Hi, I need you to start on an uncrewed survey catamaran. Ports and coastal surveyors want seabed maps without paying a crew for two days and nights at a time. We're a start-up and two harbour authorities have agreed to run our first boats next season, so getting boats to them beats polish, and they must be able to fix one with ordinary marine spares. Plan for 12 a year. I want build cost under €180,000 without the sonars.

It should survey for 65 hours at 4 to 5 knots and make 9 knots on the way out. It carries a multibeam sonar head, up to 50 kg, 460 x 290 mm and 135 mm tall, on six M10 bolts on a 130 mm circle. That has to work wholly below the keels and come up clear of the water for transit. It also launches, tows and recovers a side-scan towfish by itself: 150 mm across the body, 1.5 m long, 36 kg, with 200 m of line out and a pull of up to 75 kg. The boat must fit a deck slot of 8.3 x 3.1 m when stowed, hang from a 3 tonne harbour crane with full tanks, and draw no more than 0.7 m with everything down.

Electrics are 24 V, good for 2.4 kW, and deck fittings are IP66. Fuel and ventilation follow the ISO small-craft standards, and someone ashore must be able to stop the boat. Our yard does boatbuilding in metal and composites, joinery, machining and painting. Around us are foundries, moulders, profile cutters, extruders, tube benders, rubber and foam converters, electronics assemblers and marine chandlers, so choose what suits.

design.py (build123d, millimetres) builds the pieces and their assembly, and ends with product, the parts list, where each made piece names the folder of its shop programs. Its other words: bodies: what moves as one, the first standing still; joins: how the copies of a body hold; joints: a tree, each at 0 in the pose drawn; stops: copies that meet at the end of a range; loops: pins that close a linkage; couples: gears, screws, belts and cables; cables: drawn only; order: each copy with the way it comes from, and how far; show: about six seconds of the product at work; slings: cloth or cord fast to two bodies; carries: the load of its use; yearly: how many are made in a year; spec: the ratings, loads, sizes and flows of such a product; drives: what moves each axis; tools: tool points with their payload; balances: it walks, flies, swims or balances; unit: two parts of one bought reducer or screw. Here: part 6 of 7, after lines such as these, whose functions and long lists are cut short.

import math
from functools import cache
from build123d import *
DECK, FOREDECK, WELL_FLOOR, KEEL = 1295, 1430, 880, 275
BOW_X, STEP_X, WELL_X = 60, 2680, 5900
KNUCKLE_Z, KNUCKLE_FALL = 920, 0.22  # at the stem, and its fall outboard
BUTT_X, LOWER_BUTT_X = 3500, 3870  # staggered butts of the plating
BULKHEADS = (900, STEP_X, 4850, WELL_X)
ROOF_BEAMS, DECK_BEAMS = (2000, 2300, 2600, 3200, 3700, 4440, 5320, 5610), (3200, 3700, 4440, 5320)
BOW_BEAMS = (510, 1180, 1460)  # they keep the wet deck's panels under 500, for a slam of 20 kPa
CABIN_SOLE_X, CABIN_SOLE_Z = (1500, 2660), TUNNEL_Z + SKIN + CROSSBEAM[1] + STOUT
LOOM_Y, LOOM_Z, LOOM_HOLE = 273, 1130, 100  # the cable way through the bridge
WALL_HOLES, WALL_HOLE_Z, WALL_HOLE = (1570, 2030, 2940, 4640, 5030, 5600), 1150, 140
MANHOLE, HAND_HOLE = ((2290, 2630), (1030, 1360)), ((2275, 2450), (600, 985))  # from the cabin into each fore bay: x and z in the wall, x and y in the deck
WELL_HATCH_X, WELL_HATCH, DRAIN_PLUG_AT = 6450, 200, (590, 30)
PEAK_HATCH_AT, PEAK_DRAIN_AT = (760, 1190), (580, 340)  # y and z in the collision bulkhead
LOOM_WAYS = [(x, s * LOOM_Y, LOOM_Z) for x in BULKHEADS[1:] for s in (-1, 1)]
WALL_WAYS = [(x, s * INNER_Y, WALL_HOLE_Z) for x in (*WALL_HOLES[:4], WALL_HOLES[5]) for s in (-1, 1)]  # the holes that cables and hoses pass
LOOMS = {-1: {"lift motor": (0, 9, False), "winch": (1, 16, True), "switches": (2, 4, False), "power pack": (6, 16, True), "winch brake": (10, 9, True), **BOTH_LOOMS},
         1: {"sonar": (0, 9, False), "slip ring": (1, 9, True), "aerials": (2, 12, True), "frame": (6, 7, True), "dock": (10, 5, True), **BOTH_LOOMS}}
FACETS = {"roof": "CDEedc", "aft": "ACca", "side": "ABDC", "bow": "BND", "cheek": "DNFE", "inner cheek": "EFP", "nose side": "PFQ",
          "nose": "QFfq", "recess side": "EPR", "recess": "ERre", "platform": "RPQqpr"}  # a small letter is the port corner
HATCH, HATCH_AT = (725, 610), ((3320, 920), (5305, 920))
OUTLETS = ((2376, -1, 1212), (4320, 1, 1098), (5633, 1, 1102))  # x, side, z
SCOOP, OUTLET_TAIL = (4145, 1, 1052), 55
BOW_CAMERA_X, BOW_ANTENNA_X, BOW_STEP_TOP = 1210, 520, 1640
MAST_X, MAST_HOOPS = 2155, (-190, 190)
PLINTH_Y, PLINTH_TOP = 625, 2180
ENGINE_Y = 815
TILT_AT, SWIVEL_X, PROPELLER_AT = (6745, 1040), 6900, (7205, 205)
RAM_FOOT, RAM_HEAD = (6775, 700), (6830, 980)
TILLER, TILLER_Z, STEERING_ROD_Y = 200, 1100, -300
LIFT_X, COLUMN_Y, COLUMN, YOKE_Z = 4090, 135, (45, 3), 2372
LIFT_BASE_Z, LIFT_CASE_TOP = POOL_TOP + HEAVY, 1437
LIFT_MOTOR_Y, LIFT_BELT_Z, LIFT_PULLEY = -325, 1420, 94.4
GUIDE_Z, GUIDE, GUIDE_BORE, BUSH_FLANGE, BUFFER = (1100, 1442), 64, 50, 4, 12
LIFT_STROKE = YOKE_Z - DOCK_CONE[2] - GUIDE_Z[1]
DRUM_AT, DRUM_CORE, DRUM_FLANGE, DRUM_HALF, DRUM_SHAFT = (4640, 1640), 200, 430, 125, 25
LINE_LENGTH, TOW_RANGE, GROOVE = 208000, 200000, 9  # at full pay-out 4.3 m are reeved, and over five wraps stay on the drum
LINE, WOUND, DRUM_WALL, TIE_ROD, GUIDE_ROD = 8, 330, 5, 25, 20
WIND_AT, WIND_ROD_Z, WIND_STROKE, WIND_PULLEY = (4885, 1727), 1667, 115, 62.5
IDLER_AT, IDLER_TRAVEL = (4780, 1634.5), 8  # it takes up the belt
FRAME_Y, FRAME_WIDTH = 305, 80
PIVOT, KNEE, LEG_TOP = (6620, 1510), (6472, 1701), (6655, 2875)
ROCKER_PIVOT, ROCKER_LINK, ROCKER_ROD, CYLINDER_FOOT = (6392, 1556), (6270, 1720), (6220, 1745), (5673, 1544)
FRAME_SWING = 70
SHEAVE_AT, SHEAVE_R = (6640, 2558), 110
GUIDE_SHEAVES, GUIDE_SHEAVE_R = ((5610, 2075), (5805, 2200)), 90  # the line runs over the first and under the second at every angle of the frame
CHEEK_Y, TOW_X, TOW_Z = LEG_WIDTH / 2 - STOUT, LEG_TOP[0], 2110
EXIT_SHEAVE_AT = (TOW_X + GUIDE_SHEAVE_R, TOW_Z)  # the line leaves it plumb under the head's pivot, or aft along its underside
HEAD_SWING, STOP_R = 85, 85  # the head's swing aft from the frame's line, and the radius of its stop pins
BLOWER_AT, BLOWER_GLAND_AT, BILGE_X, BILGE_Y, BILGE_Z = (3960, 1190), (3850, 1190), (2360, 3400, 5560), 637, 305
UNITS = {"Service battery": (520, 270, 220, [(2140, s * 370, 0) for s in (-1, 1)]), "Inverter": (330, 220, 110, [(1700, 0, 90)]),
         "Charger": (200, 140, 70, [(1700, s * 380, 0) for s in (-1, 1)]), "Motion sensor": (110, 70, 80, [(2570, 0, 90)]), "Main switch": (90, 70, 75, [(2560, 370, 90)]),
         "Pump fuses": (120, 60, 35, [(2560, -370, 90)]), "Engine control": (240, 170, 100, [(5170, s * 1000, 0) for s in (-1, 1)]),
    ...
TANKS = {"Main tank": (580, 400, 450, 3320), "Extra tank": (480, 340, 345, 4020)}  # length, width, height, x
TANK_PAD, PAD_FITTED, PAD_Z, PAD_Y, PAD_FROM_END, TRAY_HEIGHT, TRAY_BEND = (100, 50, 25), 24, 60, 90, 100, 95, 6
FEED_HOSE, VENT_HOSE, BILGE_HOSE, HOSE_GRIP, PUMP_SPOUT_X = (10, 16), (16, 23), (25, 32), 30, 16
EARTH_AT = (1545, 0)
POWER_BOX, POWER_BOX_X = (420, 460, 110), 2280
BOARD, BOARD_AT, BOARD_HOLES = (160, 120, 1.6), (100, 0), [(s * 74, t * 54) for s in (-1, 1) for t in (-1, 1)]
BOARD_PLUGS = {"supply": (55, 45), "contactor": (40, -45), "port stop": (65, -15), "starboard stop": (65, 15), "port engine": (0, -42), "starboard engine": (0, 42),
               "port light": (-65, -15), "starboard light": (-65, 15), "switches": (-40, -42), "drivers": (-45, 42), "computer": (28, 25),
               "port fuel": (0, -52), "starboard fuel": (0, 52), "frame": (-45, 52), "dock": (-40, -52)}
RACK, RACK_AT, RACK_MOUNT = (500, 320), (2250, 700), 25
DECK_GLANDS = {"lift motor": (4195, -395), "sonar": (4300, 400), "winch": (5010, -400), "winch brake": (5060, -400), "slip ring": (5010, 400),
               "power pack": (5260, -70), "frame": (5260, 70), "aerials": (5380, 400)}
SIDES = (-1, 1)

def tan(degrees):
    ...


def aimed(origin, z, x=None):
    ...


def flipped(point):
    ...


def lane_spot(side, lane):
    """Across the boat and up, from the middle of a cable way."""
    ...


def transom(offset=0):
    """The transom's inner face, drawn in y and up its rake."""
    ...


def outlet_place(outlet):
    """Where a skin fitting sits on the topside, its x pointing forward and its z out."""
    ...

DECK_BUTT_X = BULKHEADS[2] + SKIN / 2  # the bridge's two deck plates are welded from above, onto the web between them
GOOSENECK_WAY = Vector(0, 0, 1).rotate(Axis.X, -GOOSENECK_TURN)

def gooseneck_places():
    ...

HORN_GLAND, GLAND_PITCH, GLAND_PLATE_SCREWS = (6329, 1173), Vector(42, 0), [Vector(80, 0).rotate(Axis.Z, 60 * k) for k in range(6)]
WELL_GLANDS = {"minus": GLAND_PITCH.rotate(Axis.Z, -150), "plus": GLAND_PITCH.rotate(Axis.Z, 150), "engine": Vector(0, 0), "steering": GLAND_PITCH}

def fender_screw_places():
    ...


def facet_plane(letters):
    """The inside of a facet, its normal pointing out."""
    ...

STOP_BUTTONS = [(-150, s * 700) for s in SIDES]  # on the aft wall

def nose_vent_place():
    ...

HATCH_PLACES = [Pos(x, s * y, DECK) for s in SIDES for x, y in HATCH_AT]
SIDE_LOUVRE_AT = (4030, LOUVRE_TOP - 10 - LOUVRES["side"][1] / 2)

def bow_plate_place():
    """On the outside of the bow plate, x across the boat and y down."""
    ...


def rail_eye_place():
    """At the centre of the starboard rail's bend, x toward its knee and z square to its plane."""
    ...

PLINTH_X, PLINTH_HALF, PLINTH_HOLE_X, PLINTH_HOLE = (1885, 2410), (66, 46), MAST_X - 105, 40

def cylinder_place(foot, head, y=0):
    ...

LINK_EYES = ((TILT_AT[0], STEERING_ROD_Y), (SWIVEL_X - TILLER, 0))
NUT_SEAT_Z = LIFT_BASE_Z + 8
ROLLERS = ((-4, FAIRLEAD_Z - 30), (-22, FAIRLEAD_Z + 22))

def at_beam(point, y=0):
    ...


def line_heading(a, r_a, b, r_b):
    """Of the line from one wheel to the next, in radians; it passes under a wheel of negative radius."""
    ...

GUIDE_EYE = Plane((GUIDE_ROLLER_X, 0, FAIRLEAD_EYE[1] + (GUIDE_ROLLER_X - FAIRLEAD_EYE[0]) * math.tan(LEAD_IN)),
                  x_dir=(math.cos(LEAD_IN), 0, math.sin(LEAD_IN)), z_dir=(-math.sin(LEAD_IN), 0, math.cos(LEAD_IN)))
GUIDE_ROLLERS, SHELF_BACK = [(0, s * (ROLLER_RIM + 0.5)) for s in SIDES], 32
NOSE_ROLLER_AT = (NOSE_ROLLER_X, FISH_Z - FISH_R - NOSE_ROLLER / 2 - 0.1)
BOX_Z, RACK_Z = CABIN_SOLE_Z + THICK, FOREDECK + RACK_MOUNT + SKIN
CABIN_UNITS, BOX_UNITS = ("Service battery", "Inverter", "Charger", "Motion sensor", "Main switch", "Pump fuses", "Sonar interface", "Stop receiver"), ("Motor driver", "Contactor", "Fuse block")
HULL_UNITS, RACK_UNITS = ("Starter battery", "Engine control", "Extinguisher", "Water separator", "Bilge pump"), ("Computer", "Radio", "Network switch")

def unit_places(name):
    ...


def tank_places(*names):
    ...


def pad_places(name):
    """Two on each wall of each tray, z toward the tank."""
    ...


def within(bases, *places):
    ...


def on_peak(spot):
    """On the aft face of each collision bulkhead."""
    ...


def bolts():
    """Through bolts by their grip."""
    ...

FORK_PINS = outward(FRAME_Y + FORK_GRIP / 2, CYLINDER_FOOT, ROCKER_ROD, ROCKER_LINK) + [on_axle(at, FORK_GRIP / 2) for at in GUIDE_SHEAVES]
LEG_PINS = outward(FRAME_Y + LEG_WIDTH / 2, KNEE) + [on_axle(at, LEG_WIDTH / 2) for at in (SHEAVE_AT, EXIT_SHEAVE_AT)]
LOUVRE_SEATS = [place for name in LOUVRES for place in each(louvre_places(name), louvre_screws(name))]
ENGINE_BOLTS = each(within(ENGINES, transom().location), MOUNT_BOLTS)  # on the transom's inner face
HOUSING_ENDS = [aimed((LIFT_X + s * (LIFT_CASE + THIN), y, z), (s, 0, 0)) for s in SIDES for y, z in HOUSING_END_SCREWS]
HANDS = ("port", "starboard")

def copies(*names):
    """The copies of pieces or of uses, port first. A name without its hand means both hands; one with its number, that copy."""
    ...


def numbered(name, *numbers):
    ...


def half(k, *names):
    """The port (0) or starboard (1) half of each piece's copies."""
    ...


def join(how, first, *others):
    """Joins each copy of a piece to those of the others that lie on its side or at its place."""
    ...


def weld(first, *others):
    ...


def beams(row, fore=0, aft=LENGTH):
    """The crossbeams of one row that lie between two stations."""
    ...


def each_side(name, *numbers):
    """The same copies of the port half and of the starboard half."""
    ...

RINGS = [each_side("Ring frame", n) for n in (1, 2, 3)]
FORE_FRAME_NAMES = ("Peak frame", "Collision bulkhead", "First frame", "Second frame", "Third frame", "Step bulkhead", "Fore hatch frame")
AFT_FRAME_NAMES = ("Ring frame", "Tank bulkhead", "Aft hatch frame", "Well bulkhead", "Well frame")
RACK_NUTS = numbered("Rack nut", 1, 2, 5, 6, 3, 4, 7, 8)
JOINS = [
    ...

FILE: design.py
    *weld("Aft web-2", "Aft inner wall", "Well floor", "Outer horn wall", "Inner horn wall"),
    *weld("Aft inner wall", "Keel bar", "Transom", "Well floor", "Side deck", "Bridge deck", "Aft bridge deck", *AFT_FRAME_NAMES),
    *weld(beams(ROOF_BEAMS, aft=STEP_X), "Tunnel bow", "Cabin sole"),
    *weld(beams(ROOF_BEAMS, STEP_X), "Tunnel roof"),
    *weld(beams(DECK_BEAMS, aft=DECK_BUTT_X), "Bridge deck"),
    *weld("Aft bridge deck", beams(DECK_BEAMS, DECK_BUTT_X), "Bridge deck", "Aft web-2", "Side deck", numbered("Rail pad", 4, 5, 11, 12)),
    *[joint for beam, x in zip(copies("Crossbeam"), (*ROOF_BEAMS, *DECK_BEAMS, *BOW_BEAMS)) for joint in weld(beam, "Fore inner wall" if x < BUTT_X else "Aft inner wall")],
    *weld("Blower duct", "Side deck", "Duct flange"),
    *weld("Side deck", "Tank vent"),
    *join("press", "Tank vent", "Flame screen"),
    *weld("Chain plate", [half(k, name)[0] for k in (0, 1) for name in ("Fore topside", "Aft topside")], "Side deck"),
    *weld("Eye doubler", "Side deck", each_side("Lifting eye", 2)),
    *weld("Pool trunk", "Pool flange", "Bridge deck"),
    *weld("Pool trunk-1", "Pool trunk-2"),
    *weld("Fore stringer", *FORE_FRAME_NAMES[1:-1]),
    *weld("Mid stringer", "Step bulkhead", "Fore hatch frame", *RINGS, "Tank bulkhead"),
    *weld(each_side("Mid stringer", 1, 2), "Fore inner wall", "Aft inner wall"),
    *weld(each_side("Mid stringer", 3, 4), "Fore bottom", "Aft bottom"),
    *weld("Aft stringer", "Tank bulkhead", "Aft hatch frame", "Well bulkhead"),
    *weld(each_side("Aft stringer", 1, 2), "Aft inner wall"),
    *weld(each_side("Aft stringer", 3, 4), "Aft bottom"),
    *weld(each_side("Aft stringer", 5), "Aft topside"),
    *weld("Mid sole", "Step bulkhead", "Fore hatch frame", "Ring frame", "Tank bulkhead"),
    *weld("Mid sole", "Main tank tray", "Extra tank tray"),
    *weld("Aft sole", "Tank bulkhead", "Well bulkhead", "Aft hatch frame"),
    *weld("Pump bracket", [copies(wall)[k] for k in (0, 1) for wall in ("Fore inner wall", "Fore inner wall", "Aft inner wall")]),
    *weld("Fore bottom", "Fore inner wall", "Fore lower side", "Aft bottom", *FORE_FRAME_NAMES),
    *weld("Aft bottom", "Aft inner wall", "Aft lower side", "Transom", "Inner transom knee", "Outer transom knee", *AFT_FRAME_NAMES),
    *weld("Fore lower side", "Fore shelf", "Aft lower side", "Aft bottom", *FORE_FRAME_NAMES, RINGS[0]),
    *weld("Fore shelf", "Aft shelf", "Aft topside", *FORE_FRAME_NAMES, RINGS[0]),
    *weld("Aft shelf", *RINGS[1:], *AFT_FRAME_NAMES[1:]),
    *weld("Aft lower side", "Aft shelf", "Transom", *RINGS[1:], *AFT_FRAME_NAMES[1:]),
    *weld("Well frame", "Well floor", "Inner transom knee", "Outer transom knee"),
    *weld("Fore topside", "Fore inner wall", "Fore shelf", "Aft topside", "Foredeck", "Side deck", *FORE_FRAME_NAMES),
    *weld("Aft topside", "Aft shelf", "Transom", "Side deck", "Well floor", "Quarter cap", *AFT_FRAME_NAMES),
    *weld("Transom", "Transom pad", "Anode", "Inner transom knee", "Outer transom knee", "Well floor", "Aft shelf", "Outer horn wall"),
    *weld("Well floor", "Outer horn wall", "Inner horn wall", "Horn cap", "Well bulkhead", "Inner transom knee", "Outer transom knee"),
    *weld("Horn cap", "Outer horn wall", "Inner horn wall", "Aft bridge deck"),
    *weld("Foredeck-1", "Foredeck-2"),
    *weld("Foredeck", "Fore inner wall", *FORE_FRAME_NAMES[:-1], "Bow web", "Step web", "Fore fender bar", "Bow fender bar", numbered("Cleat", 1, 3)),
    *weld("Foredeck", "Cabin side", "Cabin bow", "Cabin cheek", "Cabin nose", "Cabin aft wall"),
    *weld("Side deck", "Step bulkhead", "Fore hatch frame", *AFT_FRAME_NAMES[:-1]),
    *weld("Side deck", "Bridge deck", "Side fender bar", "Hatch coaming", numbered("Dog post", *range(1, 17)), "Vent box", "Lifting eye", numbered("Cleat", 2, 4)),
    *weld("Bridge deck", "Step web", "Hood side", "Hood back", "Hood throat", numbered("Rail pad", 1, 2, 3, 8, 9, 10)),
    *weld("Cabin roof", "Cabin aft wall", "Cabin side", "Cabin cheek", "Cabin recess", "Plinth", "Grab rail pad", "Whip foot", "Mast strut"),
    *weld("Grab rail", "Grab rail pad"),
    *weld("Cabin side", "Cabin aft wall", "Cabin bow"),
    *weld("Cabin cheek", "Cabin bow", "Cabin inner cheek"),
    *weld("Cabin inner cheek", "Cabin nose side", "Cabin recess side"),
    *weld("Cabin recess", "Cabin recess side"),
    *weld("Cabin nose", "Cabin nose side", "Cabin platform", "Bow rail aft foot", "Bow rail fore foot", "Antenna step"),
    *weld("Cabin platform", "Cabin nose side", "Cabin recess side", "Cabin recess"),
    *weld("Cabin aft wall", "Door coaming", numbered("Dog post", 17, 18, 19, 20)),
    *[joint for plate in ("Vent box", "Side deck") for joint in weld(plate, "Inner vent side", "Outer vent side")],
    *weld("Hood side", "Hood back", "Hood throat", "Hood grille"),
    *weld("Tow doubler", "Tunnel bow", "Tow lug"),
    *weld("Tow bar", "Tow lug"),
    *weld("Horn cap", numbered("Rail pad", 6, 7, 13, 14), "Upper inner cage foot", "Lower inner cage foot"),
    *weld("Deck rail", "Rail pad"),
    *weld("Bow rail", "Bow rail aft foot", "Bow rail fore foot", "Bow rung", "Rail eye"),
    *weld("Plinth", "Plinth end", "Lower mast hoop-1", "Lower mast hoop-2"),
    *weld("Lower mast deck", "Lower mast hoop", "Upper mast hoop", "Light screen", "Light boss", "Mast strut"),
    *weld("Upper mast deck", "Upper mast hoop"),
    *[joint for k in (1, 2) for joint in weld(f"Lower mast hoop-{k}", numbered("Mast rung", 1, 2)) + weld(f"Upper mast hoop-{k}", numbered("Mast rung", 3, 4))],
    *weld("Whip foot", "Whip cheek"),
    *weld("Whip pole", "Pole lug"),
    *join("press", "Whip pole", "Pole plug"),

    *join("clamp", "Whip clamp", "Whip pole"),
    *weld("Fore fender ledge", "Fore fender bar", "Fore topside"),
    *weld("Bow fender ledge", "Bow fender bar", "Tunnel bow"),
    *weld("Side fender ledge", "Side fender bar", "Fore topside", "Aft topside"),
    *weld("Quarter fender ledge", "Quarter fender bar", "Aft topside"),
    *weld("Side fender bar", "Quarter fender bar"),
    *weld("Quarter cap", "Well bulkhead", "Quarter fender bar", "Upper outer cage foot", "Lower outer cage foot"),
    *weld("Upper cage hoop", "Upper outer cage foot", "Upper inner cage foot", "Cage post", "Outer cage brace", "Inner cage brace"),
    *weld("Lower cage hoop", "Lower outer cage foot", "Lower inner cage foot", "Cage post", "Outer cage brace", "Inner cage brace"),
    *weld("Guard hanger", "Guard ring"),
    *weld("Guard shoe", numbered("Guard rib", 2, 5)),
    *weld("Guard rib", numbered("Guard ring", 1, 3), numbered("Guard ring", 2, 4)),
    *join("glue", "Fore fender", "Fore fender bar"),
    *join("glue", "Bow fender", "Bow fender bar"),
    *join("glue", "Side fender", "Side fender bar"),
    *join("glue", "Quarter fender", "Quarter fender bar"),
    *join("snap", "Plinth grommet", "Plinth"),
    *join("press", "Step web", "Step transit"),
    *join("press", "Aft web-1", "Aft transit"),
    *join("snap", "Loom grommet", "Aft web-2"),
    *join("snap", "Wall grommet", copies("Fore inner wall") * 3 + copies("Aft inner wall") * 2),
    *[joint for plates, nuts in (("Inner vent side", numbered("Louvre nut", *range(1, 9))), ("Vent box", numbered("Louvre nut", *range(9, 17))), ("Outer horn wall", "Gland plate nut"),
                                 ("Cabin roof", "Puck nut"), ("Foredeck", "Mount nut"), ("Rack", RACK_NUTS)) for joint in join("press", plates, nuts)],
    *join("glue", "Gland gasket", "Gland plate"),
    *join("glue", "Hatch gasket", "Hatch lid"),
    *join("glue", "Door gasket", "Door"),
    *join("glue", copies("Main tank tray", "Extra tank tray"), "Tank pad"),
    *join("glue", "Skin fitting-1", "Port fore topside"),
    *join("glue", "Starboard aft topside", numbered("Skin fitting", 2, 3), "Scoop"),
    *join("glue", "Side deck", "Deck fill"),
    *join("glue", "Breather", copies("Cabin roof", "Aft bridge deck")),
    *join("glue", "Nose vent", "Cabin nose"),
    *join("glue", "Well floor", "Well hatch"),
    *join("glue", "Collision bulkhead", "Peak hatch"),

    *weld("Lifter base", "Guide tube", "Motor post", "Housing cleat"),
    *weld("Belt case", "Belt case end", "Carrier bracket"),
    *weld("Motor housing", "Motor housing end"),
    *weld("Sonar flange", "Column"),
    *join("press", "Column", "Column plug"),
    *join("press", "Guide tube", "Docking bush", "Column bush"),
    *join("press", "Nut housing", "Nut bearing outer ring"),
    *join("press", "Lift nut", "Nut bearing inner ring"),
    *join("glue", "Column", "Docking cone"),
    *join("glue", "Sonar flange", "Buffer"),
    *weld("Winch guard", numbered("Tie rod", 1, 2)),
    *weld("Winch side", "Cover post"),
    *weld("Drum flange", "Drum core", "Drum hub"),
    *weld("Motor cover", "Motor cover front", "Motor cover back"),
    *weld("Belt cover", "Belt cover front", "Belt cover back"),
    *join("snap", copies("Motor grommet", "Cover grommet"), copies("Motor cover back", "Belt cover back")),
    *join("press", "Bearing housing", "Drum bearing outer ring"),
    *join("press", "Drum shaft", "Drum bearing inner ring", "Cross pin"),
    *join("press", "Drum hub-1", "Cross pin"),
    *join("press", "Winch side", "Wind bush"),
    *join("linked", "Tow line", "Drum core"),  # by its termination, which the dead wraps relieve
    *weld("Base beam", "Beam end", "Pump tray", "Cradle tie-1", "Cradle tie-2", "Pivot lug", "Cylinder lug", "Hoop post", "Fore guard hoop"),
    *weld("Pivot tie", "Pivot lug"),
    *weld("Aft guard hoop", "Hoop post", "Guard panel", "Guide cheek"),
    *weld("Fore guard hoop", "Guard panel", "Guide cheek"),
    *weld("Antenna arch", "Guard panel"),
    *[joint for shelf in copies("Guide shelf") for joint in weld(shelf, "Guide cheek")],
    *weld("Leg side", "Leg front", "Leg back", "Leg cap", "Pivot boss", "Top sleeve"),
    *weld("Top sleeve", "Stop sector"),
    *join("press", "Pivot boss", "Pivot bush"),
    *weld("Rocker boss", "Rocker"),
    *weld("Link boss", "Frame link"),
    *join("press", "Rocker boss", "Rocker bush"),
    *join("press", "Link boss", "Link bush"),
    *join("press", "Frame link", "Link eye bush"),
    *join("press", "Top tube", "Top tube plug"),
    *weld("Head cheek", "Head sleeve", "Saddle", "Saddle rib"),
    *weld("Head sleeve", "Stop arm"),
    *weld("Saddle", "Saddle finger", "Saddle rib"),
    *join("press", "Head sleeve", "Head bush"),
    *weld("Power chassis", "Power box post"),
]


# ---------------------------------------------------------------- what moves

X, Y, Z = [1, 0, 0], [0, 1, 0], [0, 0, 1]


def toward(a, b):
    return list((Vector(at_beam(b)) - Vector(at_beam(a))).normalized())


def hinge(name, on, moves, at, axis, limits=None, **more):
    return {"name": name, "type": "hinge", "on": on, "moves": moves, "at": at, "axis": axis, **({"range": limits} if limits else {}), **more}


def slide(name, on, moves, at, axis, limits, **more):
    return {**hinge(name, on, moves, at, axis, limits, **more), "type": "slide"}


BODIES = {
    "hull": [],
    "lifter": copies("Lift screw", "Column", "Column plug", "Docking cone", "Buffer", "Yoke", "Yoke bolt", "Yoke nut", "Sonar flange", "Sonar", "Sonar screw", "Carrier head screw"),
    "lift nut": copies("Lift nut", "Nut circlip", "Nut pulley", "Set screw-1", "Nut bearing inner ring"),
    "lift motor": copies("Lift motor shaft", "Lift motor pulley", "Set screw-2"),
    "drum": copies("Drum core", "Drum flange", "Drum hub", "Drum shaft", "Drum key", "Line termination", "Cross pin", "Tow line", "Winch motor output", "Slip ring rotor", "Drum pulley", "Set screw-3", "Set screw-5", "Drum bearing inner ring"),
    "wind screw": copies("Wind screw", "Wind pulley", "Set screw-4"),
    "fairlead": copies("Wind nut", "Fairlead cheek", "Fairlead sleeve", "Fairlead screw", "Fairlead bolt", "Fairlead nut"),
    "lower roller": ["Fairlead roller-1"], "upper roller": ["Fairlead roller-2"], "idler": ["Idler wheel-1"], "nose roller": ["Nose roller-1"],
    "port guide roller": ["Guide roller-1"], "starboard guide roller": ["Guide roller-2"], "lead sheave": ["Guide sheave-1"], "guide sheave": ["Guide sheave-2"],
    "stern frame": copies("Leg side", "Leg front", "Leg back", "Leg cap", "Pivot boss", "Pivot bush", "Top sleeve", "Stop sector", "Top tube", "Sleeve bolt", "Sleeve nut", "Top tube plug",
                          *numbered("Leg pin", 1, 2), *numbered("Leg pin clip", 1, 2)),
    "head": copies("Head cheek", "Head sleeve", "Head bush", "Head cap", "Head cap screw", "Stop arm", "Stop pin", "Stop pin nut", "Saddle", "Saddle finger", "Saddle rib",
                   "Slot liner", "Liner screw", "Dock switch", "Dock switch screw", "Keeper sleeve", "Keeper bolt", "Keeper nut", *numbered("Leg pin", 3, 4), *numbered("Leg pin clip", 3, 4)),
    "head sheave": ["Head sheave-1"], "exit sheave": ["Exit sheave-1"], "towfish": ["Towfish-1"],
}
JOINTS = [
    slide("lift", "hull", "lifter", [LIFT_X, 0, GUIDE_Z[1]], Z, [-LIFT_STROKE, 0]),
    hinge("lift nut", "hull", "lift nut", [LIFT_X, 0, NUT_SEAT_Z], Z),
    hinge("lift motor", "hull", "lift motor", [LIFT_X, LIFT_MOTOR_Y, LIFT_CASE_TOP], Z),
    hinge("winch", "hull", "drum", at_beam(DRUM_AT), Y),  # 240 turns pay out the towing range, and there the encoder stops it
    hinge("wind screw", "hull", "wind screw", at_beam(WIND_AT), Y),
    hinge("idler", "hull", "idler", at_beam(IDLER_AT), Y),
    slide("level wind", "hull", "fairlead", at_beam(WIND_AT), Y, [-WIND_STROKE, WIND_STROKE]),
    *[hinge(name, "fairlead", name, [WIND_AT[0] + x, 0, z], Y) for name, (x, z) in zip(("lower roller", "upper roller"), ROLLERS)],
    *[hinge(f"{hand} guide roller", "hull", f"{hand} guide roller", list(GUIDE_EYE.from_local_coords(spot)), list(GUIDE_EYE.z_dir)) for hand, spot in zip(HANDS, GUIDE_ROLLERS)],
    *[hinge(name, "hull", name, at_beam(at), Y) for name, at in zip(("lead sheave", "guide sheave"), GUIDE_SHEAVES)],
    hinge("nose roller", "hull", "nose roller", at_beam(NOSE_ROLLER_AT), Y),
    hinge("frame", "hull", "stern frame", at_beam(PIVOT), Y, [0, FRAME_SWING]),
    # Stowed, the line holds the head forward against its stop and the towfish in the saddle. With the frame out it hangs free, up to 15 degrees aft of plumb.
    hinge("head", "stern frame", "head", at_beam(LEG_TOP), Y, [-HEAD_SWING, 0], holds_by=["Stop pin-1", "Stop sector-1"], after={"frame": FRAME_SWING, "winch": 120}),
    hinge("head sheave", "head", "head sheave", at_beam(SHEAVE_AT), Y),
    hinge("exit sheave", "head", "exit sheave", at_beam(EXIT_SHEAVE_AT), Y),
    {"name": "tow", "type": "cord", "on": "head", "moves": "towfish", "at": [TOW_X, 0, TOW_Z], "axis": [0, 0, -1], "range": [0, TOW_RANGE], "after": {"frame": FRAME_SWING, "head": -FRAME_SWING}},
]
LOOPS = []
DRIVES = [
    {"joint": "lift", "by": ["Lift motor-1", "Lift motor shaft-1"], "rated": 2000, "peak": 4000, "speed": 25},
    # 2.39 N m x 75 x 0.9. The rated 75 kg on the full drum takes 124 N m, and 143 with the sheaves' losses.
    {"joint": "winch", "by": ["Winch motor-1", "Winch motor output-1"], "rated": 160, "peak": 260, "speed": 240, "brake": True},
    # Both cylinders work the frame, from one valve; one is named for the pair
    {"joint": "frame", "by": ["Frame cylinder-1", "Frame cylinder rod-1"], "rated": 1500, "peak": 1900, "speed": 5, "brake": True},
]
for k, hand in enumerate(HANDS):
    y, frame_y = SIDES[k] * ENGINE_Y, SIDES[k] * FRAME_Y
    swivel, engine, screw, barrel, ram, steering_rod, drag_link, rocker, link, cylinder, piston = (f"{hand} {name}" for name in (
        "swivel", "engine", "propeller", "tilt barrel", "tilt rod", "steering rod", "drag link", "rocker", "frame link", "frame cylinder", "frame rod"))
    BODIES |= {
        swivel: half(k, "Swivel bracket", "Steering barrel"),
        engine: [*half(k, "Engine leg", "Powerhead", "Cowl", "Guard ring", "Guard rib", "Guard hanger", "Guard screw", "Guard shoe", "Skeg bolt", "Skeg nut"), *numbered("Drag link clip", 2 * k + 2)],
        screw: half(k, "Propeller"), barrel: half(k, "Tilt barrel"), ram: half(k, "Tilt rod"), drag_link: half(k, "Drag link"),
        steering_rod: [*half(k, "Steering rod"), *numbered("Drag link clip", 2 * k + 1)],
        rocker: [*half(k, "Rocker", "Rocker boss", "Rocker bush"), *numbered("Fork pin", 3 * k + 2, 3 * k + 3), *numbered("Fork pin clip", 3 * k + 2, 3 * k + 3)],
        link: half(k, "Frame link", "Link boss", "Link bush", "Link eye bush"), cylinder: half(k, "Frame cylinder"), piston: half(k, "Frame cylinder rod")}
    JOINTS += [
        hinge(f"{hand} tilt", "hull", swivel, at_beam(TILT_AT, y), [0, -1, 0], [-4, 65]),
        hinge(f"{hand} steering", swivel, engine, [SWIVEL_X, y, TILLER_Z], Z, [-30, 30]),
        hinge(screw, engine, screw, at_beam(PROPELLER_AT, y), X),
        hinge(barrel, "hull", barrel, at_beam(RAM_FOOT, y), Y, [-40, 40]),
        slide(ram, barrel, ram, at_beam(RAM_FOOT, y), toward(RAM_FOOT, RAM_HEAD), [-7, 111]),
        slide(steering_rod, swivel, steering_rod, at_beam(TILT_AT, y), Y, [-136, 115]),
        hinge(drag_link, steering_rod, drag_link, [LINK_EYES[0][0], y + LINK_EYES[0][1], TILLER_Z], Z, [-20, 20]),
        hinge(rocker, "hull", rocker, at_beam(ROCKER_PIVOT, frame_y), Y, [0, 100]),
        hinge(link, rocker, link, at_beam(ROCKER_LINK, frame_y), Y, [-100, 20]),
        hinge(cylinder, "hull", cylinder, at_beam(CYLINDER_FOOT, frame_y), Y, [-10, 15]),
        slide(piston, cylinder, piston, at_beam(CYLINDER_FOOT, frame_y), toward(CYLINDER_FOOT, ROCKER_ROD), [-5, 345])]
    LOOPS += [
        {"between": [ram, swivel], "at": at_beam(RAM_HEAD, y), "axis": Y},
        {"between": [drag_link, engine], "at": [LINK_EYES[1][0], y, TILLER_Z], "axis": Z},
        {"between": [link, "stern frame"], "at": at_beam(KNEE, frame_y), "axis": Y},
        {"between": [piston, rocker], "at": at_beam(ROCKER_ROD, frame_y), "axis": Y}]
    DRIVES += [
        {"joint": f"{hand} tilt", "by": half(k, "Tilt barrel", "Tilt rod"), "rated": 700, "peak": 1000, "speed": 5, "brake": True},
        {"joint": f"{hand} steering", "by": half(k, "Steering barrel", "Steering rod"), "rated": 400, "peak": 600, "speed": 12, "brake": True},
        {"joint": screw, "by": half(k, "Engine leg", "Propeller"), "rated": 120, "peak": 140, "speed": 16800}]


# ---------------------------------------------------------------- order of assembly

AFT, FORWARD, OUT, IN, ABOVE, BELOW = (1, 0, 0), (-1, 0, 0), (0, 1, 0), (0, -1, 0), (0, 0, 1), (0, 0, -1)


def step(names, way, travel):
    return {"put": names, "from": list(Vector(way).normalized()), "travel": travel}


def put(way, travel, *names):
    """One step for each piece; a tuple of names goes in together."""
    return [step([name] if name[0] == "@" else copies(*name) if isinstance(name, tuple) else copies(name), way, travel) for name in names]


def both(way, travel, *names):
    """The way is the starboard copies'; the port ones come from its mirror image."""
    return [step(half(k, *name) if isinstance(name, tuple) else half(k, name), way if k else flipped(way), travel) for name in names for k in (0, 1)]


def axial(places, travel, names, sense=1):
    """Each copy along its own z."""
    return [step([copy], Plane(place).z_dir * sense, travel) for copy, place in zip(names, places)]


def by_path(names, *moves):
    return [{"put": names, "path": [list(move) for move in moves]}]


def bench(name, first, *steps):
    return [{"group": name, "steps": [{"put": [first]}, *[s for several in steps for s in several]]}]


def clinched(plate, nuts, way):
    """Each copy of a plate has its nuts pressed in before it goes aboard; the way is the starboard copy's."""
    plates = copies(plate)
    return [s for k, copy in enumerate(plates) for s in bench(copy.lower(), copy, [step(nuts[k * len(nuts) // len(plates):(k + 1) * len(nuts) // len(plates)], way if k else flipped(way), 15)])]


def bolted(key, name, travel=110):
    places = [place for place, _ in bolts()[key]]
    return axial(places, travel, copies(f"{name} bolt")) + axial(places, 30, copies(f"{name} nut"), -1)


def by_door(x, y, lift):
    """The way out from a place in the cabin: up, to the centre line, aft through the door, and clear."""
    return (0, 0, lift), *[(0, -y, 0)] * (y != 0), (3010 - x, 0, 0), (0, 0, 1200)


def stowed(names, screw, way):
    """Each unit and then its two screws go in along the way that is given for its place."""
    spots = [(copy, place.position) for name in names for copy, place in zip(copies(name), unit_places(name))]
    return [s for k, (copy, at) in enumerate(spots) for put_in in ([copy], numbered(screw, 2 * k + 1, 2 * k + 2)) for s in by_path(put_in, *way(at))]


def by_hatch(at):
    """The way out from a place in a hull: by its hatch or, from a fore bay, by the manhole and the cabin's door."""
    if at.X < STEP_X:
        return (0, 0, MANHOLE[1][0] + 90 - at.Z), (60, -at.Y, 0), *by_door(at.X + 60, 0, 450)
    hatch = min((place.position for place in HATCH_PLACES), key=lambda p: (p - at).length)
    return (0, 0, 850 - at.Z), (hatch.X - at.X, hatch.Y - at.Y, 0), (0, 0, 900)


def by_frames(at):
    """The way out from a collision bulkhead: into the fore bay, aft through its frames, and by the manhole and the cabin's door."""
    y, z, x = math.copysign(PEAK_HATCH_AT[0], at.Y), PEAK_HATCH_AT[1], sum(MANHOLE[0]) / 2
    return (150, 0, 0), *[(0, y - at.Y, z - at.Z)] * (at.Z < z), (x - at.X - 150, 0, 0), (0, -y, 0), *by_door(x, 0, 550)


def from_hole(x, y, z):
    """The way out from a grommet: by the cabin's door, or through the wall's next hole and along its bay to the hatch."""
    if x <= STEP_X:
        return (0, math.copysign(200, -y), 0), *by_door(x, y - math.copysign(200, y), 530)
    hole, hatch = max(h for h in WALL_HOLES if h <= x), HATCH_AT[x > BULKHEADS[2]]
    return *[(hole - x, 0, WALL_HOLE_Z - z)] * (z != WALL_HOLE_Z), (0, math.copysign(hatch[1], y) - y, 0), (0, 0, -250), (hatch[0] - hole, 0, 0), (0, 0, 900)


def by_louvre(at):
    return (0, 0, 1460 - at.Z), (0, math.copysign(70, -at.Y), 0), (SIDE_LOUVRE_AT[0] - at.X, 0, 0), (0, math.copysign(260, -at.Y), 0), (0, 0, 500)


def by_well(at):
    """On from the transom's inner face: the lower nuts leave by the hatch in the well's floor."""
    return (WELL_HATCH_X + 50 - at.X, math.copysign(ENGINE_Y, at.Y) - at.Y, 0), (0, 0, 700)


DOOR_WAY, TRANSOM_WAY, BOW_WAY = facet_plane(FACETS["aft"]).z_dir, transom().z_dir, Plane(bow_plate_place()).z_dir
DOOR_DOGS, HATCH_DOGS = range(17, 21), range(1, 17)

WELDING = [
    *clinched("Outer horn wall", copies("Gland plate nut"), IN), *clinched("Foredeck", copies("Mount nut"), BELOW),
    *clinched("Cabin roof", copies("Puck nut"), BELOW), *clinched("Inner vent side", copies("Louvre nut")[:8], OUT), *clinched("Vent box", copies("Louvre nut")[8:], AFT),
    *bench("bridge deck", "Bridge deck-1", put(BELOW, 20, tuple(beams(DECK_BEAMS, aft=DECK_BUTT_X)))), *bench("aft bridge deck", "Aft bridge deck-1", put(BELOW, 20, *beams(DECK_BEAMS, DECK_BUTT_X))),
    *[s for n in (1, 2) for s in bench(f"duct {n}", f"Blower duct-{n}", put(ABOVE, 20, f"Duct flange-{n}"))],
    {"put": ["Tunnel roof-1"]}, *put(FORWARD, 100, "Tunnel bow"), *both(OUT, 100, "Fore inner wall", "Aft inner wall"),
    *put(ABOVE, 700, (*beams(ROOF_BEAMS), *beams(BOW_BEAMS)), ("Bow web", "Step web", "Aft web"), "Pool trunk-1", "Pool trunk-2", "Cabin sole"),
    *put(BELOW, 100, "Keel bar"),
    *both(OUT, 100, ("Pump bracket", *FORE_FRAME_NAMES[:-2])), *put(AFT, 6000, "Fore stringer"),
    *both(OUT, 100, ("Step bulkhead", "Fore hatch frame", "Ring frame")), *put(AFT, 4200, ("Mid stringer", "Mid sole")), *put(AFT, 2400, "Main tank tray", "Extra tank tray"),
    *put(IN, 100, ("Tank bulkhead-1", "Aft hatch frame-1")), *put(OUT, 100, ("Tank bulkhead-2", "Aft hatch frame-2")), *put(AFT, 2000, ("Aft stringer", "Aft sole")),
    *put(IN, 100, ("Well bulkhead-1", "Well frame-1")), *put(OUT, 100, ("Well bulkhead-2", "Well frame-2")),
    *both((0, 1, -KNUCKLE_FALL), 900, "Fore shelf", "Aft shelf"), *both((0, 1, -0.3), 900, "Fore lower side", "Aft lower side"),
    *put(BELOW, 400, "Fore bottom", "Aft bottom"), *both(OUT, 900, "Fore topside", "Aft topside", "Chain plate"),
    *put(AFT, 500, ("Inner transom knee", "Outer transom knee"), "Transom", ("Transom pad", "Anode")),
    *put(ABOVE, 700, "Well floor", "@outer horn wall-1", "@outer horn wall-2", "Inner horn wall", ("Horn cap", "Quarter cap"),
         "@foredeck-1", "@foredeck-2", "@bridge deck", "@aft bridge deck", "Side deck", "Pool flange"), *put(ABOVE, 900, "@duct 1", "@duct 2"),
    *both(OUT, 900, "Fore fender bar", "Side fender bar", "Quarter fender bar"), *put(FORWARD, 100, "Bow fender bar"),
    *both((-0.3, 1, 0), 200, "Fore fender ledge"), *both(OUT, 100, "Side fender ledge", "Quarter fender ledge"), *put(FORWARD, 100, "Bow fender ledge"),
    *put(ABOVE, 900, "Cabin aft wall", "Cabin side", "Cabin bow", "Cabin nose", "Cabin platform", "Cabin nose side", "Cabin recess", "Cabin recess side",
         "Cabin inner cheek", "Cabin cheek", "@cabin roof-1"),
    *put(DOOR_WAY, 100, ("Door coaming", *numbered("Dog post", *DOOR_DOGS))),
    *put(ABOVE, 900, ("Hatch coaming", *numbered("Dog post", *HATCH_DOGS), "Lifting eye", "Cleat", "Rail pad", "Hood throat", "Antenna step", "Grab rail pad", "Whip foot", "Plinth", "Tank vent"),
         ("Eye doubler", "Deck rail", "Grab rail", "Hood side", "Whip cheek", "Plinth end", "Bow rail aft foot", "Bow rail fore foot"), "Hood back"), *put((1, 0, -1), 30, "Hood grille"),
    *put(BOW_WAY, 200, "Tow doubler", "Tow lug"), *put(OUT, 370, "Tow bar"),
    *bench("bow rail", "Bow rung-1", both(OUT, 50, "Bow rail"), both(Plane(rail_eye_place()).x_dir, 30, "Rail eye")), *put((-1, 0, 0.6), 600, "@bow rail"),
    *bench("lower mast", "Lower mast hoop-1", put(AFT, 50, ("Mast rung-1", "Mast rung-2"), "Lower mast hoop-2"), put(ABOVE, 50, "Lower mast deck", ("Light screen", "Light boss")), put(BELOW, 20, "Mast strut")),
    *bench("upper mast", "Upper mast hoop-1", put(AFT, 50, ("Mast rung-3", "Mast rung-4"), "Upper mast hoop-2"), put(ABOVE, 50, "Upper mast deck")),
    *put(ABOVE, 300, "@lower mast", "@upper mast"),
    *put((1, 0, 0.4), 300, ("Upper outer cage foot", "Upper inner cage foot", "Lower outer cage foot", "Lower inner cage foot")),
    *[s for k, hand in enumerate(HANDS) for s in (
        *bench(f"{hand} cage", half(k, "Lower cage hoop")[0], [step(half(k, "Cage post", "Outer cage brace", "Inner cage brace"), ABOVE, 100), step(half(k, "Upper cage hoop"), ABOVE, 100)]),
        *put(AFT, 600, f"@{hand} cage"))],
    *put(ABOVE, 500, "Outer vent side", "@inner vent side-1", "@inner vent side-2", "@vent box-1", "@vent box-2"),
]

FITTING_OUT = [
    *[s for copy, place in zip(numbered("Drain plug", 3, 4) + copies("Peak hatch"), on_peak(PEAK_DRAIN_AT) + on_peak(PEAK_HATCH_AT)) for s in by_path([copy], *by_frames(place.position))],
    *[s for copy, (x, y, _) in zip(copies("Step transit"), LOOM_WAYS) for s in by_path([copy], (-140, 0, 0), *by_door(x - 140, y, 530))],
    *[s for copy, (x, y, z) in zip(copies("Aft transit"), LOOM_WAYS[2:]) for s in by_path([copy], (WALL_HOLES[4] + 12 - x, 0, 0), *from_hole(WALL_HOLES[4], y, z))],
    *[s for copy, way in zip(copies("Loom grommet", "Wall grommet"), LOOM_WAYS[4:] + WALL_WAYS) for s in by_path([copy], *from_hole(*way))],
    *axial(map(outlet_place, (*OUTLETS, SCOOP)), 80, copies("Skin fitting", "Scoop")),
    *by_path(numbered("Hose gland", 1, 3), (400, 0, 0), (0, 0, 700)), *put(AFT, 40, ("Hose gland-2", "Hose gland-4", "Control gland")),
    *stowed(HULL_UNITS, "Hull unit screw", by_hatch),
    *[s for k, side in enumerate(SIDES) for s in by_path(half(k, "Blower gland"), *by_louvre(Vector(BLOWER_GLAND_AT[0], side, DECK)))], *stowed(["Blower"], "Blower screw", by_louvre),
    *[s for copy, place in zip(copies("Tank pad"), [place for name in TANKS for place in pad_places(name)]) for s in by_path([copy], *by_hatch(place.position))],
    *[s for tank, valve in zip(copies(*TANKS), copies("Tank valve")) for s in bench(tank.lower(), tank, put(ABOVE, 20, valve))],
    # The extra tanks go in first, and aft over the trays and through the frames
    *[s for names, lift in ((["@extra tank-1"], TRAY_HEIGHT + 15), (["@extra tank-2"], TRAY_HEIGHT + 15), (copies("Extra tank strap"), 350), (numbered("Strap screw", 3, 4, 7, 8), 450))
      for s in by_path(names, (0, 0, lift), (TANKS["Main tank"][3] - TANKS["Extra tank"][3], 0, 0), (0, 0, 1300))],
    *put(ABOVE, 1300, "@main tank-1", "@main tank-2", "Main tank strap", tuple(numbered("Strap screw", 1, 2, 5, 6))), *put(ABOVE, 70, "Deck fill"),
    *axial(within(gooseneck_places(), aimed((0, 0, 0), GOOSENECK_WAY)), 30, copies("Flame screen")),
    *stowed(CABIN_UNITS, "Cabin unit screw", lambda at: by_door(at.X, at.Y, 620)), *by_path(copies("Earth screw"), *by_door(*EARTH_AT, 620)),
    *bench("power box", "Power chassis-1", put(ABOVE, 130, "Power box post", (*BOX_UNITS, "Board spacer"), "Control board", ("Power unit screw", "Board screw"))),
    *[s for names in (["@power box"], *map(copies, ("Power chassis screw", "Power box cover", "Power box screw"))) for s in by_path(names, *by_door(POWER_BOX_X, 0, 620))],
    *[s for k, hand in enumerate(HANDS) for s in (
        *bench(f"{hand} rack", f"Rack-{k + 1}", [step(RACK_NUTS[4 * k:4 * k + 4], BELOW, 15)],
               put(ABOVE, 100, (f"Computer-{k + 1}", RACK_UNITS[k + 1]), tuple(numbered("Rack unit screw", *[n + 2 * k for n in (1, 2, 5, 6)])))),
        *[s for names in (half(k, "Rubber mount"), [f"@{hand} rack"], half(k, "Rack screw")) for s in by_path(names, *by_door(RACK_AT[0], SIDES[k] * RACK_AT[1], 150))])],
    *put(DOOR_WAY, 100, "Stop button"),
    *[s for k, (_, y) in enumerate(STOP_BUTTONS) for s in by_path(half(k, "Stop button nut"), -DOOR_WAY * 70, *by_door(2520, y, -120))],
    *put(ABOVE, 60, ("Bow camera", "Puck antenna", "Satellite antenna-1", "Deck gland", "Radar", "Weather sensor", "Plinth grommet", "Breather")), *put(ABOVE, 200, "Whip gland"),
    *axial([nose_vent_place()], 30, copies("Nose vent")),
    *by_path(["Stud nut-1"], (0, 0, -30), (900, 0, 0)),
    *by_path(copies("Bow camera screw"), *by_door(BOW_CAMERA_X, 0, -100)), *by_path(copies("Radar screw"), (0, 0, -60), (900, 0, 0)),
    *[step([f"Mast camera-{n}", f"Mast camera lens-{n}"], way, 250) for n, way in enumerate((IN, OUT, FORWARD, AFT), 1)],
    *put(ABOVE, 20, tuple(numbered("Mast camera screw", 1, 2, 3, 4))), *by_path(numbered("Mast camera screw", 5, 6, 7, 8), (0, 0, -70), (900, 0, 0)),
    *put(ABOVE, 90, ("Red light", "Green light")),
    *both(IN, 60, ("Side louvre",)), *put(FORWARD, 60, "Front louvre"),
    *axial(LOUVRE_SEATS, 20, copies("Louvre screw")), *put(TRANSOM_WAY, 30, ("Drain plug-1", "Drain plug-2")),
    *both(OUT, 60, "Gland gasket", "Gland plate", ("Gland plate screw", "Well gland")),
    *[s for n in range(1, 5) for s in (*bench(f"hatch {n}", f"Hatch lid-{n}", put(BELOW, 20, f"Hatch gasket-{n}")), *put(ABOVE, 500, f"@hatch {n}"))],
    *bench("door", "Door-1", put(-DOOR_WAY, 20, "Door gasket")), *put(DOOR_WAY, 100, "@door"),
    *put(ABOVE, 50, tuple(numbered("Dog lever", *HATCH_DOGS))), *put(DOOR_WAY, 50, tuple(numbered("Dog lever", *DOOR_DOGS))),
    *both((-0.3, 1, 0), 200, "Fore fender"), *put(FORWARD, 100, "Bow fender"), *both(OUT, 100, "Side fender", "Quarter fender"),
    *axial(fender_screw_places(), 60, copies("Fender screw")),
    *[s for n in (1, 2) for s in (*bench(f"whip {n}", f"Whip pole-{n}", put(AFT, 20, f"Pole lug-{n}"), put(ABOVE, 120, f"Whip clamp-{n}", f"Pole plug-{n}", f"Long whip-{n}")), *put(ABOVE, 200, f"@whip {n}"))],
    *put(AFT, 150, "Whip stay"), *bolted("whip", "Whip"), *bolted("stay", "Stay"),
]

ENGINE_PARTS = ("Clamp bracket", "Swivel bracket", "Engine leg", "Powerhead", "Cowl", "Propeller", "Tilt barrel", "Tilt rod", "Steering barrel", "Steering rod")
RIGGING = [
    *[s for k in (0, 1) for s in by_path(half(k, *ENGINE_PARTS), (54, 0, 360), (0, 0, 1400))], *put(TRANSOM_WAY, 80, "Engine bolt"),
    *[s for name in ("Engine washer", "Engine nut") for copy, place in zip(copies(name), ENGINE_BOLTS) for s in by_path([copy], -TRANSOM_WAY * 40, *by_well(place.position))],
    *put(ABOVE, 40, "Well hatch"),
    *by_path(copies("Drag link"), (0, 0, 16), (-250, 0, 0), (0, 0, 700)), *put(FORWARD, 30, "Drag link clip"),
    *[s for k, hand in enumerate(HANDS) for s in (
        *bench(f"{hand} guard", f"Guard ring-{2 * k + 1}", [step(half(k, "Guard rib", "Guard hanger"), AFT, 20)], put(AFT, 20, f"Guard ring-{2 * k + 2}"), put(ABOVE, 60, f"Guard shoe-{k + 1}")),
        *put(AFT, 300, f"@{hand} guard"))],
    *put(ABOVE, 30, "Guard screw"), *bolted("skeg", "Skeg"),
]

# Both belts are endless and are slipped over their pulleys
LIFTER_STEPS = [
    *bench("lift drive", "Motor plate-1", put(ABOVE, 60, ("Lift motor", "Lift motor shaft")), put(BELOW, 50, "Lift motor screw", "Lift motor pulley"), put(AFT, 50, "Set screw-2")),
    *bench("belt case", "Belt case-1", put(OUT, 20, "Belt case end"), put(ABOVE, 20, "Carrier bracket")),
    *bench("motor housing", "Motor housing-1", put(FORWARD, 20, "Motor housing end-1"), put(AFT, 20, "Motor housing end-2")),
    *bench("columns", "Sonar flange-1", put(ABOVE, 1400, "Column", "Buffer"), put(BELOW, 50, "Sonar"), put(ABOVE, 40, "Sonar screw")),
    *bench("lifter", "Lifter base-1", put(ABOVE, 400, ("Guide tube", "Motor post", "Housing cleat"), ("Docking bush", "Nut housing")),
           put(BELOW, 60, "Column bush"), put(AFT, 50, ("Bush screw", "Proximity switch"), "Switch lock nut"),
           put(ABOVE, 1100, ("Nut bearing outer ring", "Nut bearing inner ring"), ("Lift nut", "Lift screw"), "Bearing cap", "Nut housing screw", "Nut pulley"),
           put(BELOW, 100, "Nut circlip"), put(AFT, 50, "Set screw-1"),
           put(ABOVE, 100, "@lift drive", "Motor plate screw"), [{"put": ["Lift belt-1"], "in_place": "threaded"}], put(ABOVE, 1100, "@belt case", "Belt case screw"),
           put(BELOW, 1400, "@columns"), put(ABOVE, 100, "Docking cone", "Yoke", "Column plug"), bolted("yoke", "Yoke"),
           put(ABOVE, 400, "@motor housing", "Motor housing screw"), axial(HOUSING_ENDS, 20, copies("Housing end screw")),
           put(AFT, 100, "Cable carrier"), put(ABOVE, 30, "Carrier head screw"), put(FORWARD, 30, "Carrier foot screw")),
    *put(ABOVE, 700, "@lifter"), *put(ABOVE, 40, "Lifter bolt"),
]

WINCH_STEPS = [
    *bench("drum", "Drum core-1", both(OUT, 60, "Drum flange", "Drum hub"), put(OUT, 700, "Drum shaft"), put(AFT, 250, "Cross pin-1"), put(ABOVE, 250, "Cross pin-2"),
           put(OUT, 50, "Line termination"), [{"put": ["Tow line-1"], "in_place": "wound"}]),
    *bench("winch guard", "Winch guard-1", put(AFT, 20, ("Tie rod-1", "Tie rod-2"))),
    *[s for k, hand in enumerate(HANDS) for s in bench(
        f"{hand} winch side", half(k, "Winch side")[0], [step(half(k, "Cover post"), (0, SIDES[k], 0), 20)],
        [step(half(k, *names), (0, -SIDES[k], 0), 30) for names in (("Bearing housing", "Wind bush"), ("Drum bearing outer ring", "Drum bearing inner ring"))],
        [step(half(k, "Bearing housing screw"), (0, SIDES[k], 0), 30)],
        [] if k else [*put(OUT, 30, "Guide rod"), *put(IN, 30, *numbered("Tie rod screw", 4))])],
    *[s for n in (1, 2) for s in bench(f"fairlead roller {n}", f"Fairlead roller-{n}", put(OUT, 60, f"Fairlead sleeve-{n}"))],
    *bench("winch", "@port winch side", put(OUT, 300, "@drum"), put(AFT, 20, "Drum key"), put(IN, 160, ("Winch motor", "Winch motor output")),
           by_path(copies("Winch motor screw"), (0, 45, 0), (-350, 0, 0)), put(OUT, 450, ("Tie rod-3", "Wind screw", "Wind nut")),
           put(FORWARD, 100, "@winch guard"), put(OUT, 150, "@starboard winch side"), put(IN, 30, tuple(numbered("Tie rod screw", 1, 2, 3))), [step(half(1, "Tie rod screw"), OUT, 30)],
           put(OUT, 100, ("Drum pulley", "Wind pulley")), put(AFT, 30, ("Set screw-3", "Set screw-4")), [{"put": ["Wind belt-1"], "in_place": "threaded"}],
           put(OUT, 60, ("Idler spindle", "Idler wheel")), bolted("idler", "Idler"),
           put(OUT, 100, ("Slip ring", "Slip ring rotor"), "Slip ring screw"), put(AFT, 30, "Set screw-5"), both(OUT, 30, "Fairlead cheek", "Fairlead screw"),
           put(AFT, 100, "@fairlead roller 1", "@fairlead roller 2"), bolted("fairlead", "Fairlead")),
    *put(ABOVE, 600, "@winch"), *put(ABOVE, 40, "Winch bolt"),
    *[s for name, way in (("Motor", IN), ("Belt", OUT)) for s in (
        *bench(f"{name.lower()} cover", f"{name} cover-1", put(FORWARD, 20, f"{name} cover front"), put(AFT, 20, f"{name} cover back")), *put(way, 200, f"@{name.lower()} cover"))],
    *both(OUT, 30, "Winch cover screw"), *put(AFT, 20, ("Motor grommet", "Cover grommet")),
]

FRAME_STEPS = [
    *bench("frame base", "Pump tray-1", put(ABOVE, 50, "Base beam"), put(FORWARD, 20, "Beam end"), put(BELOW, 20, "Cradle tie"), put(ABOVE, 300, ("Pivot lug", "Cylinder lug", "Hoop post", "Fore guard hoop"), "Aft guard hoop"),
           put(BELOW, 20, "Pivot tie"), both(OUT, 60, "Guard panel"), put(ABOVE, 50, "Antenna arch"), put(BELOW, 300, "Guide cheek"), put(-GUIDE_EYE.x_dir, 60, "Guide shelf")),
    *put(ABOVE, 300, "@frame base"), *put(ABOVE, 40, "Frame bolt"), *put(FORWARD, 400, "Power pack"), *put(ABOVE, 30, "Power pack screw", ("Satellite antenna-2", "Short whip")),
    *by_path(numbered("Stud nut", 2, 3, 4), (0, 0, -30), (-300, 0, 0)),
    *bench("cradle", "Port cradle wall-1", put(OUT, 280, "Nose axle", "Nose roller", "Starboard cradle wall"), both(OUT, 30, "Nose axle screw")),
    *put(AFT, 1200, "@cradle"), *put(ABOVE, 30, "Cradle screw"),
    *[s for n in (1, 2) for s in (*bench(f"guide roller {n}", f"Guide roller-{n}", put(GUIDE_EYE.z_dir, 40, f"Guide sleeve-{n}")), *put(-GUIDE_EYE.x_dir, 100, f"@guide roller {n}"))],
    *bolted("guide", "Guide"), *by_path(["Guide sheave-1"], (0, 0, -220), (-450, 0, 0), (0, 0, 1000)), *put((1, 0, -0.6), 220, "Guide sheave-2"),
    *bench("head", "Saddle-1", put(ABOVE, 50, "Head cheek"), put(OUT, 200, "Head sleeve"), both(OUT, 50, "Stop arm", ("Saddle finger", "Saddle rib"), "Head bush", "Stop pin"),
           both(IN, 22, "Stop pin nut"), put(ABOVE, 200, "Head cap", "Head cap screw"), put(AFT, 450, ("Head sheave", "Exit sheave", "Slot liner")), put(FORWARD, 100, "Dock switch"),
           put(OUT, 100, ("Leg pin-3", "Leg pin-4")), put(FORWARD, 30, tuple(numbered("Leg pin clip", 3, 4))), both(OUT, 30, "Liner screw", "Dock switch screw"),
           put(AFT, 100, ("Keeper sleeve-1", "Keeper sleeve-2")), put(FORWARD, 150, ("Keeper sleeve-3", "Keeper sleeve-4")), bolted("keeper", "Keeper"), put(OUT, 700, "Top tube")),
    *[s for k, hand in enumerate(HANDS) for out in [(0, SIDES[k], 0)] for s in (
        *bench(f"{hand} leg", half(k, "Leg side")[0], [step(half(k, *names), out, 20) for names in (("Leg front", "Leg back"), ("Leg cap",))],
               [step(half(k, "Leg side")[1:], out, 20), step(half(k, "Pivot boss", "Top sleeve"), out, 260), step(half(k, "Stop sector"), flipped(out), 20)],
               put(IN, 30, half(k, "Pivot bush")[0]), put(OUT, 30, half(k, "Pivot bush")[1])),
        *bench(f"{hand} rocker", f"Rocker boss-{k + 1}", put(flipped(out), 50, half(k, "Rocker")[0]), put(out, 50, half(k, "Rocker")[1]),
               put(IN, 30, half(k, "Rocker bush")[0]), put(OUT, 30, half(k, "Rocker bush")[1])),
        *bench(f"{hand} link", f"Frame link-{k + 1}", put(out, 70, f"Link boss-{k + 1}", *half(k, "Link eye bush")),
               put(IN, 30, half(k, "Link bush")[0]), put(OUT, 30, half(k, "Link bush")[1])))],
    *bench("stern frame", "@head", put(IN, 260, "@port leg"), put(OUT, 260, "@starboard leg"), bolted("sleeve", "Sleeve"), both(OUT, 20, "Top tube plug")),
    *[step(half(k, "Frame cylinder", "Frame cylinder rod"), toward(CYLINDER_FOOT, ROCKER_ROD), 700) for k in (0, 1)],
    *put(ABOVE, 300, "@stern frame"), *both(OUT, 110, "Pivot pin"), *both(IN, 40, "Pin cap", "Pin cap screw"),
    *put(ABOVE, 150, "@port rocker", "@starboard rocker"), *both(OUT, 120, "Rocker pin"), *put(ABOVE, 100, "@port link", "@starboard link"),
    *axial(FORK_PINS + LEG_PINS[:2], 100, copies("Fork pin", "Leg pin")[:-2]), *put(FORWARD, 30, ("Fork pin clip", "Rocker pin clip", *numbered("Leg pin clip", 1, 2))),
    *by_path(["Towfish-1"], (1800, 0, 0)),
]

# ---------------------------------------------------------------- cables and hoses
# 12 V, each side: starter battery, charged by its outboard's alternator (22 A at full speed, 20 A surveying). It feeds starter (200 A), power trim, ignition and fuel pump (5 A),
#   engine control (0.5 A, and 5 A for the seconds in which it moves) and, behind 30 A, one charger (13 A): 18.5 A. The charger cuts out under 13 V, so it cannot drain the battery.
#   The engine's harness feeds its engine control, which works throttle and shift by two push-pull cables, and starter and trim by relays.
# 24 V: two 230 Ah batteries in parallel, charged at 2 x 6 A. Three feeds leave them, each with a fuse of its own:
#   Pumps, 30 A, ahead of the main switch: six bilge pumps (2 A each); each charger's two-core output comes in by a 10 A blade way and the negative bus.
#   Control, 40 A, through the main switch to the blade ways, each with its own lead: control board (2 A), port rack with computer and radio, starboard rack with computer and
#     PoE switch (cameras 35 W of its 60), radar, weather sensor, motion sensor, stop receiver, and two sonar interfaces, which feed the multibeam head and, by slip ring and line, the towfish.
#   Power, 250 A in 70 mm2, through the main switch: inverter (70 A, fuse 100 A; for work in port) and contactor (170 A at all peaks together, fuse 175 A).
#   Neither rail is earthed to the hull; the inverter's case and socket are, at the earth screw.
# Surveying takes, in W: computers 120, switch and cameras 45, radio and stop receiver 22, radar 25, weather and motion sensors 8, multibeam 60, towfish 30, their interfaces 16, board with contactor,
#   relays, two fuel valves and lights 40, steering 25, drivers and winch 12, blowers (one hour in six, and before each start) 13. That is 416 W, or 16.25 A at 25.6 V, against 12 A of charge:
#   65 hours take 276 of 460 Ah. At a quarter charge the controller sheds sonars, winch and one computer; the boat then takes 9.3 A, and the bank fills again.
# 24 V through the 200 A contactor, to four drivers on one CAN bus, linked from each to the next: 1 lift motor and encoder (17 A peak), and on its second channel both blowers (3 A), 2 winch motor (37 A, 60 A peak,
#   3 x 10 mm2), with brake and encoder in a cable of their own, 3 power pack and valve (60 A peak, 2 x 16 mm2), 4 both steering actuators and their senders (2 x 15 A peak).
# Control board: J1 supply, J2 contactor coil, J3 the stop receiver's contact and the port stop button, J4 the starboard one, all in series with the controller's watchdog output, J5 and J6 each engine's ignition relay
#   and CAN, which goes on to its engine control, J7 and J8 side lights, J9 the lifter's up and down switches, J10 the drivers' CAN, J11 the computer's,
#   J12 and J13 each side's two tank valves (0.3 A, open only with that ignition), its extinguisher's contact and both tank senders (CAN),
#   J14 the frame cylinders' stroke sensors (CAN), J15 the dock switch.
# A stop button, the radio stop or either extinguisher's discharge drops the contactor, and with it both blowers, both ignitions and all four tank valves.
# The port long whip serves the stop receiver and the starboard one the data link. The aerials' sleeve holds three coaxial leads: the short whips' go to the radio,
#   and the stern satellite antenna's leaves it in the cabin for the motion sensor.
# A run of one core is red or black by its pole; any other is a sheathed cable with all its cores. Plugs, lugs and hose clips are not drawn
# Each tank is filled from the deck, vents by its own gooseneck, and feeds its side's separator and engine through its own valve. The board's relay opens the main tanks' valves or,
#   when their senders read low, the extra tanks', never both: an engine draws on one tank at a time, and its pump lifts 0.65 m from an empty one. The fuel line crosses the aft bay without a joint.
# The blowers draw air in by the hood, through the bridge and the wall holes, and out from the bottom of the tank bays.
# The fore bilge pumps share one skin fitting and the aft ones another; those of the tank bays have one each. No bilge hose passes a bulkhead.
# The Y-pieces where two hoses meet at a fitting are not drawn

RED, DARK, SIGNAL, EARTH, HOSE = "red rubber", "black rubber", "grey rubber", "green rubber", "white rubber"


def lead(d, finish, *corners):
    """A run through corners, rounded at each; a corner lies on the hull unless its body stands before it."""
    points = [(c[0], Vector(c[1])) if isinstance(tuple(c)[0], str) else ("hull", Vector(c)) for c in corners]
    ways = [(b - a).normalized() for (_, a), (_, b) in zip(points, points[1:])]
    through = [(*points[0], ways[0])]
    for (body, at), into, out in zip(points[1:], ways, ways[1:]):
        tangent = max(3.4 * d * tan(into.get_angle(out) / 2), 1)
        through += [(body, at - into * tangent, into), (body, at + out * tangent, out)]
    return {"d": d, "finish": finish, "through": [[body, list(at), list(way)] for body, at, way in (*through, (*points[-1], ways[-1]))]}


def reeved(*wheels):
    """The tow line over (body, centre, radius) wheels; it passes under those of a negative radius."""
    through, last = [], 0
    for (body_a, a, r_a), (body_b, b, r_b) in zip(wheels, wheels[1:]):
        heading = line_heading(a, r_a, b, r_b)
        steps = 1 + int(abs(heading - last) / 0.4) if through else 1
        wrap = [(body_a, a, r_a, heading + (last - heading) * k / steps) for k in range(steps)[::-1]]
        if not r_a:
            wrap = [(body_a, (a[0] + 2 * LINE * math.cos(heading), a[1] + 2 * LINE * math.sin(heading)), 0, heading)]
        through += [[body, [x - r * math.sin(h), 0, z + r * math.cos(h)], [math.cos(h), 0, math.sin(h)]] for body, (x, z), r, h in (*wrap, (body_b, b, r_b, heading))]
        last = heading
    return {"d": LINE, "finish": SIGNAL, "through": through}


def loom(side, lane, *xs):
    """Along the bridge, in one of the lanes through the webs' holes."""
    y, z = lane_spot(side, lane)
    return [(x, side * LOOM_Y + y, LOOM_Z + z) for x in xs]


def from_cabin(side, name, finish, start, x, *rest):
    """A cable of the loom: from its start in the cabin, in its lane as far as x, and on."""
    lane, d, _ = LOOMS[side][name]
    return lead(d, finish, *start, *loom(side, lane, 2615, x), *rest)


def up_through(gland, z, dx=0):
    x, y = DECK_GLANDS[gland]
    return [(x + dx, y, LOOM_Z), (x + dx, y, z)]


def from_box(x, y, top, lean=0):
    """Up from a unit in the power box, and aft out of it."""
    return [(POWER_BOX_X + x, y, BOX_Z + top), (POWER_BOX_X + x + lean, y, BOX_Z + 85), (2530, y, BOX_Z + 85)]


def from_pump_fuses(way, z):
    return [(2560, 10 * way - 395, CABIN_SOLE_Z + FUSES), (2560, 10 * way - 395, z)]


def down_to_pump(x, side):
    return [(x - 20, side * y, z) for y, z in ((660, 900), (BILGE_Y, 700), (BILGE_Y, PUMP_TOP))]


def on_cylinder(side, y, up, along):
    return f"{HANDS[side > 0]} frame cylinder", (cylinder_place(CYLINDER_FOOT, ROCKER_ROD, side * y) * Pos(up, 0, along)).position


def from_plug(name):
    return from_box(BOARD_AT[0] + BOARD_PLUGS[name][0], BOARD_PLUGS[name][1], PLUG_TOP)


def rack_top(side, x, y, z):
    """Up from a unit on a rack."""
    unit = RACK_UNITS[0 if x < RACK_AT[0] else 1 if side < 0 else 2]
    return [(x, side * y, RACK_Z + UNITS[unit][2]), (x, side * y, z)]


def rack_to_loom(side, x, y):
    return [*rack_top(side, x, y, 1600), (2540, side * 420, 1600), (2540, side * 420, 1260)]


def to_mast(side, dx, dy):
    """Through the roof and a plinth."""
    return [(MAST_X + dx, side * PLINTH_Y + dy, 1950), (MAST_X + dx, side * PLINTH_Y + dy, 2105), (PLINTH_HOLE_X + dx, side * PLINTH_Y + dy, 2140), (PLINTH_HOLE_X + dx, side * PLINTH_Y + dy, 2235)]


def into_well(side, gland, row, dz=0):
    """Out through a gland of the plate, and down into the loop that lets the engine move."""
    x, z, _ = Vector(HORN_GLAND) + WELL_GLANDS[gland]
    return [(x, side * 260, z), (x, side * (560 - 50 * row), z), (6440, side * (680 - 40 * row), 1000 + dz)]


def to_engine(side, gland, row, body, end):
    x, y, z = end
    return [*into_well(side, gland, row), (body, (x - 110, y, z)), (body, end)]


def bilge_hose(bay, side, z, corners, outlet):
    """Up from a pump's spout to z, through the corners, and onto a skin fitting's tail."""
    up = [(BILGE_X[bay] + PUMP_SPOUT_X, side * BILGE_Y, v) for v in (PUMP_TOP + 5, z)]
    return lead(BILGE_HOSE[1], HOSE, *up, *corners, *[(outlet_place(outlet) * Pos(0, 0, -depth)).position for depth in (170, OUTLET_TAIL - HOSE_GRIP)])


def on_tank(name, side, x=0, y=0, up=0):
    """From the middle of a tank's top."""
    return (tank_places(name)[side > 0] * Pos(x, y, TANKS[name][2] + up)).position


def at_height(point, z):
    return Vector(point.X, point.Y, z)
